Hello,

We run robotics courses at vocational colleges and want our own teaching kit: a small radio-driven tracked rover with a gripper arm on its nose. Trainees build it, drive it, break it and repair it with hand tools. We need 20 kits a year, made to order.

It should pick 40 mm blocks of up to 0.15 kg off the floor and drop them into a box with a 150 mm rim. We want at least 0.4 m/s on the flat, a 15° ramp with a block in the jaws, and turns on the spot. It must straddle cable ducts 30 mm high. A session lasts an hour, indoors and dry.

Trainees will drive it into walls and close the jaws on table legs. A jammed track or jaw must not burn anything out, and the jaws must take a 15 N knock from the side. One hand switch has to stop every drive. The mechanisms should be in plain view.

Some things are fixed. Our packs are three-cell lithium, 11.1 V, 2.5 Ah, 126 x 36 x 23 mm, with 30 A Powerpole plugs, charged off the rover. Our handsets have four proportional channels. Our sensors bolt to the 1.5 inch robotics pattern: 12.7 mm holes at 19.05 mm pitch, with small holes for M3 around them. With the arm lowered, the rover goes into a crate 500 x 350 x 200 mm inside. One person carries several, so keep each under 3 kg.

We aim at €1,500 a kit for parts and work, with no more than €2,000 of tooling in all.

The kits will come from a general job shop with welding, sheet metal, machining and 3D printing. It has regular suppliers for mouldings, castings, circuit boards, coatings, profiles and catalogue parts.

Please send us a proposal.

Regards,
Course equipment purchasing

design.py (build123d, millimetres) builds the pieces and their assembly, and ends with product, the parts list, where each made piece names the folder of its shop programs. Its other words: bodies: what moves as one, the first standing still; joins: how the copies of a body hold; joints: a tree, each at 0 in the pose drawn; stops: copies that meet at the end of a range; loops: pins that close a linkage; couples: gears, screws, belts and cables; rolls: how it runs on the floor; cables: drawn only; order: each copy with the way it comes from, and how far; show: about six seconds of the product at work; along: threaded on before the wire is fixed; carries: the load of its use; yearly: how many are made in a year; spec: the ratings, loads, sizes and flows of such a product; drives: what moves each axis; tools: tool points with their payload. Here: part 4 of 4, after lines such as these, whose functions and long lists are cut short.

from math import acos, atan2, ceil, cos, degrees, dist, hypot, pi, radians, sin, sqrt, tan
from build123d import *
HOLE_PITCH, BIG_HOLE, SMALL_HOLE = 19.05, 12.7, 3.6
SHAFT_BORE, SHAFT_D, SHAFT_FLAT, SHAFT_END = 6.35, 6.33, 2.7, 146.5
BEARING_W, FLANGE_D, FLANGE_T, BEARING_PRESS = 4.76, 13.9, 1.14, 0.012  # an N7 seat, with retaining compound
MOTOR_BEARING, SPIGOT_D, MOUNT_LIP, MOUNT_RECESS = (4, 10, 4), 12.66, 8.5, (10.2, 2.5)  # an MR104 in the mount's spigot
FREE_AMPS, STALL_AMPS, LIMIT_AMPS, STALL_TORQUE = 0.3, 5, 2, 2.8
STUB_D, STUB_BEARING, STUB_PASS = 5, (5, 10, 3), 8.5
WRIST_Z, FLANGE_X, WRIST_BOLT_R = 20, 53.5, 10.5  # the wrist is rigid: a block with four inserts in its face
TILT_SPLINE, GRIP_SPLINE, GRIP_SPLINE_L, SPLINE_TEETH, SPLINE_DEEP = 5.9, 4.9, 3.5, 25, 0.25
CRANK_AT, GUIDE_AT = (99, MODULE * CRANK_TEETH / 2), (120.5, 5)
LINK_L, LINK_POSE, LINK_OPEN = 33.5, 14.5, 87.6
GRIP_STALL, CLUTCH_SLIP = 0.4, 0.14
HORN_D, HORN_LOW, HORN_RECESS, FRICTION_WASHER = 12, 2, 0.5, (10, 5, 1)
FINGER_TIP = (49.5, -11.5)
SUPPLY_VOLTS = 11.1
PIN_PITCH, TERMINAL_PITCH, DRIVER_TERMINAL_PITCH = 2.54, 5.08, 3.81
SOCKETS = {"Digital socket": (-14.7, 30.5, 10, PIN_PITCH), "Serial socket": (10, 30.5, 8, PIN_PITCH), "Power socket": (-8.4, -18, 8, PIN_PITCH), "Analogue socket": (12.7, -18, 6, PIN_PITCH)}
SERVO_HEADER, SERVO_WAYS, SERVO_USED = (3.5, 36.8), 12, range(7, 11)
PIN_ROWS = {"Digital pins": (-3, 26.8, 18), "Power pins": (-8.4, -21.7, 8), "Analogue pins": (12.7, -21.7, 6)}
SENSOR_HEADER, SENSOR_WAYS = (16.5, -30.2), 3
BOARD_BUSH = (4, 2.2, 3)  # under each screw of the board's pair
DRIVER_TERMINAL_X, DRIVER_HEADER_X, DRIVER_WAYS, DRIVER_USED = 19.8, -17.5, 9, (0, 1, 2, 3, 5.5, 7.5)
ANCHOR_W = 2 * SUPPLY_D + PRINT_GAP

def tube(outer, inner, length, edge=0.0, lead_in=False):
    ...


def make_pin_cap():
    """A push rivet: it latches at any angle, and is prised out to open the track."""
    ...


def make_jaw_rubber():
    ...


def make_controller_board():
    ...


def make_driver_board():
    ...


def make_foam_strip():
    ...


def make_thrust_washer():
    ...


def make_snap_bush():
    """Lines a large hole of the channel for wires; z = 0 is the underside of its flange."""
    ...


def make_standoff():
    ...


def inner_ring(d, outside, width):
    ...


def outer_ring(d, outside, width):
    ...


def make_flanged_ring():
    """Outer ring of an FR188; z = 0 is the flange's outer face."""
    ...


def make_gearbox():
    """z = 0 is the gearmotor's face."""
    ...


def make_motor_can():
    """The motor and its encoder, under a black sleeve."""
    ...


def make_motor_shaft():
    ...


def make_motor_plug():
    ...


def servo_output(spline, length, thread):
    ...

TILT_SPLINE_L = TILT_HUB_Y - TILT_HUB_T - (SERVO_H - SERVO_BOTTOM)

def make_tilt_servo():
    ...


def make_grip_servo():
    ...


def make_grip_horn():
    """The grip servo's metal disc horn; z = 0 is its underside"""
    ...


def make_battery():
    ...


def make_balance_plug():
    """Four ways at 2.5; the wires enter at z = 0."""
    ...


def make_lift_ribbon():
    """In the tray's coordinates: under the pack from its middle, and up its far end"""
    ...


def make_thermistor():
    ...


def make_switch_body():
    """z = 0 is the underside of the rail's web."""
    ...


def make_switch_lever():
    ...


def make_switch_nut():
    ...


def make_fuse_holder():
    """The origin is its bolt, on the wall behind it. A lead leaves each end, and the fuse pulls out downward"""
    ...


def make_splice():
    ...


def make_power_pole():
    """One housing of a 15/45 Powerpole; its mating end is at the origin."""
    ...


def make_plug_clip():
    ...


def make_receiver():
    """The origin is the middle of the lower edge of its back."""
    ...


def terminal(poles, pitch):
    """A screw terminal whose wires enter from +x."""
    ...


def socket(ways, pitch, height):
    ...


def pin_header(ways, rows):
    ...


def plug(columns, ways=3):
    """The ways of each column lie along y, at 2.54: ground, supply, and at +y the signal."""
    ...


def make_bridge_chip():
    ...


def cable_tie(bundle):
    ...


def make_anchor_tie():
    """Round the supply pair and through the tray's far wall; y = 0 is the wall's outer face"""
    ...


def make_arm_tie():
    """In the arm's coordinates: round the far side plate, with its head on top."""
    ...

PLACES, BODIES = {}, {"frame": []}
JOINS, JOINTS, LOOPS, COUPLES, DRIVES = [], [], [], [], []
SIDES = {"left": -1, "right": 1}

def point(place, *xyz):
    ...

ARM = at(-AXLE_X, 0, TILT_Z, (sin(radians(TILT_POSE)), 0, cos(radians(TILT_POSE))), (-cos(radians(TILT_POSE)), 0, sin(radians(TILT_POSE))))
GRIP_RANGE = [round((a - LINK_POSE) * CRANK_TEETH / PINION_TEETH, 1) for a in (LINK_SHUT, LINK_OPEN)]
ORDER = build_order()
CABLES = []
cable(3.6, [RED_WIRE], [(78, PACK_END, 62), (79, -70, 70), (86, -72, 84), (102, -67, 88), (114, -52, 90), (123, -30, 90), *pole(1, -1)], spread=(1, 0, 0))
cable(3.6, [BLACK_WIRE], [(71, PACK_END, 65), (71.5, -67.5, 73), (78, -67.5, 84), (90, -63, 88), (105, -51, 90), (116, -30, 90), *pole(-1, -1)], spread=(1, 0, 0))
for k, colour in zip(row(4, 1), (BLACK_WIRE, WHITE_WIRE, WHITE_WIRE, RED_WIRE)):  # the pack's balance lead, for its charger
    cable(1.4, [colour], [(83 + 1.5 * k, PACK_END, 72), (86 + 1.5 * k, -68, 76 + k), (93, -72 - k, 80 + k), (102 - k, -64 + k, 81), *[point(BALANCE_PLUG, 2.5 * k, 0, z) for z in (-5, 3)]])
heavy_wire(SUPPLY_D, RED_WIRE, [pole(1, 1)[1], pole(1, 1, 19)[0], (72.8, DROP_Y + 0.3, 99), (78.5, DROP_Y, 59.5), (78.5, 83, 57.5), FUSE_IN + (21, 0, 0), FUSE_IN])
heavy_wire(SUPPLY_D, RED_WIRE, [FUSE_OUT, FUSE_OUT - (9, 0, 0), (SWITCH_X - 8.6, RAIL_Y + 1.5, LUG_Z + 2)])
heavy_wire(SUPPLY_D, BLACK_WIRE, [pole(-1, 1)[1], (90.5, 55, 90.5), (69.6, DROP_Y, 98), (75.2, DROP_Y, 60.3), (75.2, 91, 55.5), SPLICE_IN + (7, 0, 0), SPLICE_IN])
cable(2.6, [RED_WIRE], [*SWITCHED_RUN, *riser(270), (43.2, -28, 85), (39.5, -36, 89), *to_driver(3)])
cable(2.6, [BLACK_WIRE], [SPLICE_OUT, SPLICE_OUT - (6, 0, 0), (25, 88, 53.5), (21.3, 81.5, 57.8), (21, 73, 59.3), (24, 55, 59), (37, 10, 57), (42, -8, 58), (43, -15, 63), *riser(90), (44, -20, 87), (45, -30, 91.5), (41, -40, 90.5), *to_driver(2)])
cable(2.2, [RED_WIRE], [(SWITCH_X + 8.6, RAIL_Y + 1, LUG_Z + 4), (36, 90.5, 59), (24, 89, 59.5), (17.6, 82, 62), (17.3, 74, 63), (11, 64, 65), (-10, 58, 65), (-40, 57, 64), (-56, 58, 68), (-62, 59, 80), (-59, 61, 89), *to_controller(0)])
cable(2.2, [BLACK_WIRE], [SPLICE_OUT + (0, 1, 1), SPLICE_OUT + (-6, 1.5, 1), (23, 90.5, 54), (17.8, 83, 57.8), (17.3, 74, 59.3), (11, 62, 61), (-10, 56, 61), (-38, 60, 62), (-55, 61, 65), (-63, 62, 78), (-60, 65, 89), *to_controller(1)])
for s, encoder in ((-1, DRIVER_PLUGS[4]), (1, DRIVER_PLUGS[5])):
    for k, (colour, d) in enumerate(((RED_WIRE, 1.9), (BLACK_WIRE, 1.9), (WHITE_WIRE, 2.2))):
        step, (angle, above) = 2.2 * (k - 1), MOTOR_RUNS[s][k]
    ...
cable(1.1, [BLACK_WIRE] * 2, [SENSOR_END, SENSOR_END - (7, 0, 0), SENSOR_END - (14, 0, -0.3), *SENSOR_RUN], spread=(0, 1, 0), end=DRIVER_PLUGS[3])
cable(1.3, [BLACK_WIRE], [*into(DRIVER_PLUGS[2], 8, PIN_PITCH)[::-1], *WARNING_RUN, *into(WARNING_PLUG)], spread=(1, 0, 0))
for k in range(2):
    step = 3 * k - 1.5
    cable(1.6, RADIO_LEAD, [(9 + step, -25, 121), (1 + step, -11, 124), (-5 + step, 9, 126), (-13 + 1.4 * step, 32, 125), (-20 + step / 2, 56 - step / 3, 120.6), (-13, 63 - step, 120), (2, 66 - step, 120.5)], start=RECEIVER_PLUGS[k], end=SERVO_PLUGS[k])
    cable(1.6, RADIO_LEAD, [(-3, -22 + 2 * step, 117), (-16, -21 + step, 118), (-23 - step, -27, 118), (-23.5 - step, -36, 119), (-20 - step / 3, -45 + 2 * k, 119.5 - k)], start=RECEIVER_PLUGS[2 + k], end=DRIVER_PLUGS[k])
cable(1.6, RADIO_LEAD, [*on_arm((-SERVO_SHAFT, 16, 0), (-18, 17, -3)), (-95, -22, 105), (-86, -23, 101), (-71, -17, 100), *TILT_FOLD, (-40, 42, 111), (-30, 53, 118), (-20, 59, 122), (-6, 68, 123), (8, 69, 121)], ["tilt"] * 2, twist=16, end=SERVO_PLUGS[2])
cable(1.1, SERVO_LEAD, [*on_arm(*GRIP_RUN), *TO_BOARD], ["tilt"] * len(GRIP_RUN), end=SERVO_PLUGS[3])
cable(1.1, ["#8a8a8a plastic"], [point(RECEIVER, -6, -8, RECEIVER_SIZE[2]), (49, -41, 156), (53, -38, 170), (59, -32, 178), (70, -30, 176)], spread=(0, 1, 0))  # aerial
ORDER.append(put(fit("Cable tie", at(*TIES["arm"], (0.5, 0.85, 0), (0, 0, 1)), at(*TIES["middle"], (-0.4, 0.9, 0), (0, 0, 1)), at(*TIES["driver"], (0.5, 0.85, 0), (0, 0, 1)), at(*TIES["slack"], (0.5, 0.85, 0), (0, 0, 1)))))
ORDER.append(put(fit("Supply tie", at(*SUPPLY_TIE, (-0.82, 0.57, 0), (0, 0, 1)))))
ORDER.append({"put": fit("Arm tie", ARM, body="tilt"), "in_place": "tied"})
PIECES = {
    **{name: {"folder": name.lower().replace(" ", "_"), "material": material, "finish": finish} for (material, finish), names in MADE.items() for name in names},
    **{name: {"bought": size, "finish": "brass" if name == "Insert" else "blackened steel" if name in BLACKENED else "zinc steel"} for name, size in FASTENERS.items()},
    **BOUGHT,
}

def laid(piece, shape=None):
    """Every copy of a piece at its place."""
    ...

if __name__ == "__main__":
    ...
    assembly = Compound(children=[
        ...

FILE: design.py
        *laid("Pin cap", make_pin_cap()),  # Pin cap
        *laid("Jaw rubber", make_jaw_rubber()),  # Jaw rubber
        *laid("Foam strip", make_foam_strip()),  # Foam strip
        *laid("Controller board", make_controller_board()),  # Controller board
        *laid("Driver board", make_driver_board()),  # Driver board
        *laid("Frame screw"),  # Frame screw
        *laid("Frame bolt"),  # Frame bolt
        *laid("Mount screw"),  # Mount screw
        *laid("Holder screw"),  # Holder screw
        *laid("Ear screw"),  # Ear screw
        *laid("Hub screw"),  # Hub screw
        *laid("Long bolt"),  # Long bolt
        *laid("Rim screw"),  # Rim screw
        *laid("Motor screw"),  # Motor screw
        *laid("Button screw"),  # Button screw
        *laid("Post bolt"),  # Post bolt
        *laid("Base bolt"),  # Base bolt
        *laid("Flange bolt"),  # Flange bolt
        *laid("Lug screw"),  # Lug screw
        *laid("Spline screw"),  # Spline screw
        *laid("Foot bolt"),  # Foot bolt
        *laid("Pivot screw"),  # Pivot screw
        *laid("Housing bolt"),  # Housing bolt
        *laid("Hub bolt"),  # Hub bolt
        *laid("Board screw"),  # Board screw
        *laid("Case screw"),  # Case screw
        *laid("Hanger bolt"),  # Hanger bolt
        *laid("Flange screw"),  # Flange screw
        *laid("Sunk base bolt"),  # Sunk base bolt
        *laid("Support screw"),  # Support screw
        *laid("Plate bolt"),  # Plate bolt
        *laid("Collar screw"),  # Collar screw
        *laid("Pinion screw"),  # Pinion screw
        *laid("Set screw"),  # Set screw
        *laid("Pinch screw M3"),  # Pinch screw M3
        *laid("Pinch screw M4"),  # Pinch screw M4
        *laid("End cap screw"),  # End cap screw
        *laid("Tapping screw"),  # Tapping screw
        *laid("Cover screw"),  # Cover screw
        *laid("Driver screw"),  # Driver screw
        *laid("Fuse bolt"),  # Fuse bolt
        *laid("Jaw screw"),  # Jaw screw
        *laid("Insert"),  # Insert
        *laid("Clinch nut"),  # Clinch nut
        *laid("Jaw nut"),  # Jaw nut
        *laid("Rim nut"),  # Rim nut
        *laid("Lock nut"),  # Lock nut
        *laid("Washer"),  # Washer
        *laid("Gearbox", make_gearbox()),  # Gearbox
        *laid("Motor can", make_motor_can()),  # Motor can
        *laid("Motor shaft", make_motor_shaft()),  # Motor shaft
        *laid("Motor plug", make_motor_plug()),  # Motor plug
        *laid("Tilt servo", make_tilt_servo()),  # Tilt servo
        *laid("Tilt servo output", servo_output(TILT_SPLINE, TILT_SPLINE_L, 3)),  # Tilt servo output
        *laid("Grip servo", make_grip_servo()),  # Grip servo
        *laid("Grip servo output", servo_output(GRIP_SPLINE, GRIP_SPLINE_L, 2)),  # Grip servo output
        *laid("Grip horn", make_grip_horn()),  # Grip horn
        *laid("Friction washer", tube(*FRICTION_WASHER)),  # Friction washer
        *laid("Axle bearing outer ring", make_flanged_ring()),  # Axle bearing outer ring
        *laid("Axle bearing inner ring", inner_ring(SHAFT_BORE, BIG_HOLE, BEARING_W)),  # Axle bearing inner ring
        *laid("Tilt bearing outer ring", outer_ring(*STUB_BEARING)),  # Tilt bearing outer ring
        *laid("Tilt bearing inner ring", inner_ring(*STUB_BEARING)),  # Tilt bearing inner ring
        *laid("Motor bearing outer ring", outer_ring(*MOTOR_BEARING)),  # Motor bearing outer ring
        *laid("Motor bearing inner ring", inner_ring(*MOTOR_BEARING)),  # Motor bearing inner ring
        *laid("Standoff", make_standoff()),  # Standoff
        *laid("Snap bush", make_snap_bush()),  # Snap bush
        *laid("Board bush", tube(*BOARD_BUSH)),  # Board bush
        *laid("Thrust washer", make_thrust_washer()),  # Thrust washer
        *laid("Battery", make_battery()),  # Battery
        *laid("Balance plug", make_balance_plug()),  # Balance plug
        *laid("Thermistor", make_thermistor()),  # Thermistor
        *laid("Lift ribbon", make_lift_ribbon()),  # Lift ribbon
        *laid("Switch body", make_switch_body()),  # Switch body
        *laid("Switch lever", make_switch_lever()),  # Switch lever
        *laid("Switch nut", make_switch_nut()),  # Switch nut
        *laid("Fuse holder", make_fuse_holder()),  # Fuse holder
        *laid("Splice", make_splice()),  # Splice
        *laid("Black pole", make_power_pole()),  # Black pole
        *laid("Red pole", make_power_pole()),  # Red pole
        *laid("Pole clip", make_plug_clip()),  # Pole clip
        *laid("Cable tie", cable_tie(8)),  # Cable tie
        *laid("Supply tie", cable_tie(ANCHOR_W)),  # Supply tie
        *laid("Anchor tie", make_anchor_tie()),  # Anchor tie
        *laid("Arm tie", make_arm_tie()),  # Arm tie
        *laid("Receiver", make_receiver()),  # Receiver
        *laid("Servo plug", plug(1)),  # Servo plug
        *laid("Signal plug", plug(1, 1)),  # Signal plug
        *laid("Encoder plug", plug(2)),  # Encoder plug
        *laid("Screw terminal", terminal(2, TERMINAL_PITCH)),  # Screw terminal
        *laid("Bridge chip", make_bridge_chip()),  # Bridge chip
        *laid("Driver terminal", terminal(6, DRIVER_TERMINAL_PITCH)),  # Driver terminal
        *laid("Digital socket", socket(*SOCKETS["Digital socket"][2:], 8.5)),  # Digital socket
        *laid("Serial socket", socket(*SOCKETS["Serial socket"][2:], 8.5)),  # Serial socket
        *laid("Power socket", socket(*SOCKETS["Power socket"][2:], 8.5)),  # Power socket
        *laid("Analogue socket", socket(*SOCKETS["Analogue socket"][2:], 8.5)),  # Analogue socket
        *laid("Radio socket", socket(10, 2, 4.5)),  # Radio socket
        *laid("Digital pins", pin_header(PIN_ROWS["Digital pins"][2], 1)),  # Digital pins
        *laid("Power pins", pin_header(PIN_ROWS["Power pins"][2], 1)),  # Power pins
        *laid("Analogue pins", pin_header(PIN_ROWS["Analogue pins"][2], 1)),  # Analogue pins
        *laid("Sensor header", pin_header(SENSOR_WAYS, 3)),  # Sensor header
        *laid("Servo header", pin_header(SERVO_WAYS, 3)),  # Servo header
        *laid("Driver header", pin_header(DRIVER_WAYS, 3)),  # Driver header
    ])

product = {
    "name": "Tracked rover with gripper arm",
    "yearly": 20,
    "pieces": PIECES,
    "bodies": BODIES,
    "joins": JOINS,
    "joints": JOINTS,
    "stops": [{"joint": "grip", "at": GRIP_RANGE[1], "between": ["Driven crank-1", "Follower crank-1"]}],
    "loops": LOOPS,
    "couples": COUPLES,
    "drives": DRIVES,
    "tools": [{"on": "Jaw-1", "at": point(ARM, CRANK_AT[0] + LINK_L + FINGER_TIP[0], 0, WRIST_Z), "payload_kg": 0.15}],
    # The sprockets roll on the inside of their tracks, whose pads touch the floor; the idlers carry the front
    "rolls": {"along": [-1, 0, 0], "wheels": [["left drive", "Sprocket ring-2"], ["right drive", "Sprocket ring-4"]]},
    # Rails: 11.1 V from the pack, through the Powerpoles, a 10 A fuse and the toggle, which stops every drive.
    #   Driver, 11.1 V 10 A: one protected bridge and a red and black pair to each track motor, cut pulse by pulse at 2 A, and
    #   held to 1 A after a second of stall; each encoder's four-core lead, 5 V 10 mA, to its header; two receiver leads for speed
    #   and steering, which also feed the receiver; a twin lead from the thermistor under the pack. It measures the
    #   pack, stops the tracks under 10.2 V or over 60 C, and then tells the controller, by one black wire, to let go.
    #   Controller, 11.1 V 2 A behind its own 3 A fuse: its converter gives 6 V 3 A to the servo header, with one
    #   three-wire lead to each of tilt (1.5 A) and grip (0.8 A); 5 V 0.1 A for logic; two receiver leads for tilt and
    #   grip. No brakes: the arm sinks when the toggle is off. The pack is charged off the rover, by its balance lead.
    # Wires: 2 mm2 up to toggle and splice, 1.3 mm2 to the driver, 0.8 mm2 to the controller, 0.75 mm2 to the motors.
    "cables": CABLES,
    "order": ORDER,
    "show": [
        {"move": {"roll": 200, "grip": 150}, "seconds": 1.5},
        {"move": {"tilt": -91}, "seconds": 1},
        {"move": {"grip": 25}, "seconds": 0.7},
        {"move": {"tilt": 20}, "seconds": 1.2},
        {"move": {"roll": 0}, "seconds": 1.2},
        {"move": {"tilt": 0, "grip": 0}, "seconds": 0.6},
    ],
    "carries": [{"on": ["Jaw-1", "Jaw-2"], "newtons": 1.5}],
    "spec": {
        "size": [409, 307, 277], "grams": 2300, "volts": SUPPLY_VOLTS,
        "loads": [
            # A proof load for coupler, hub and sprocket: the motor's unlimited stall, which the driver never lets it reach
            *[{"joint": side + " drive", "newton_metres": STALL_TORQUE} for side in SIDES],
            # Each servo stalled, the grip's with its clutch seized, and a side knock on the jaws at about one and a half times the force that slews the rover round
            *[{"joint": d["joint"], "newton_metres": d["peak"]} for d in DRIVES if d["joint"] == "tilt"],
            {"joint": "grip", "newton_metres": GRIP_STALL},
            {"on": "Jaw-2", "newtons": 15, "way": [0, 1, 0]},
        ],
    },
}
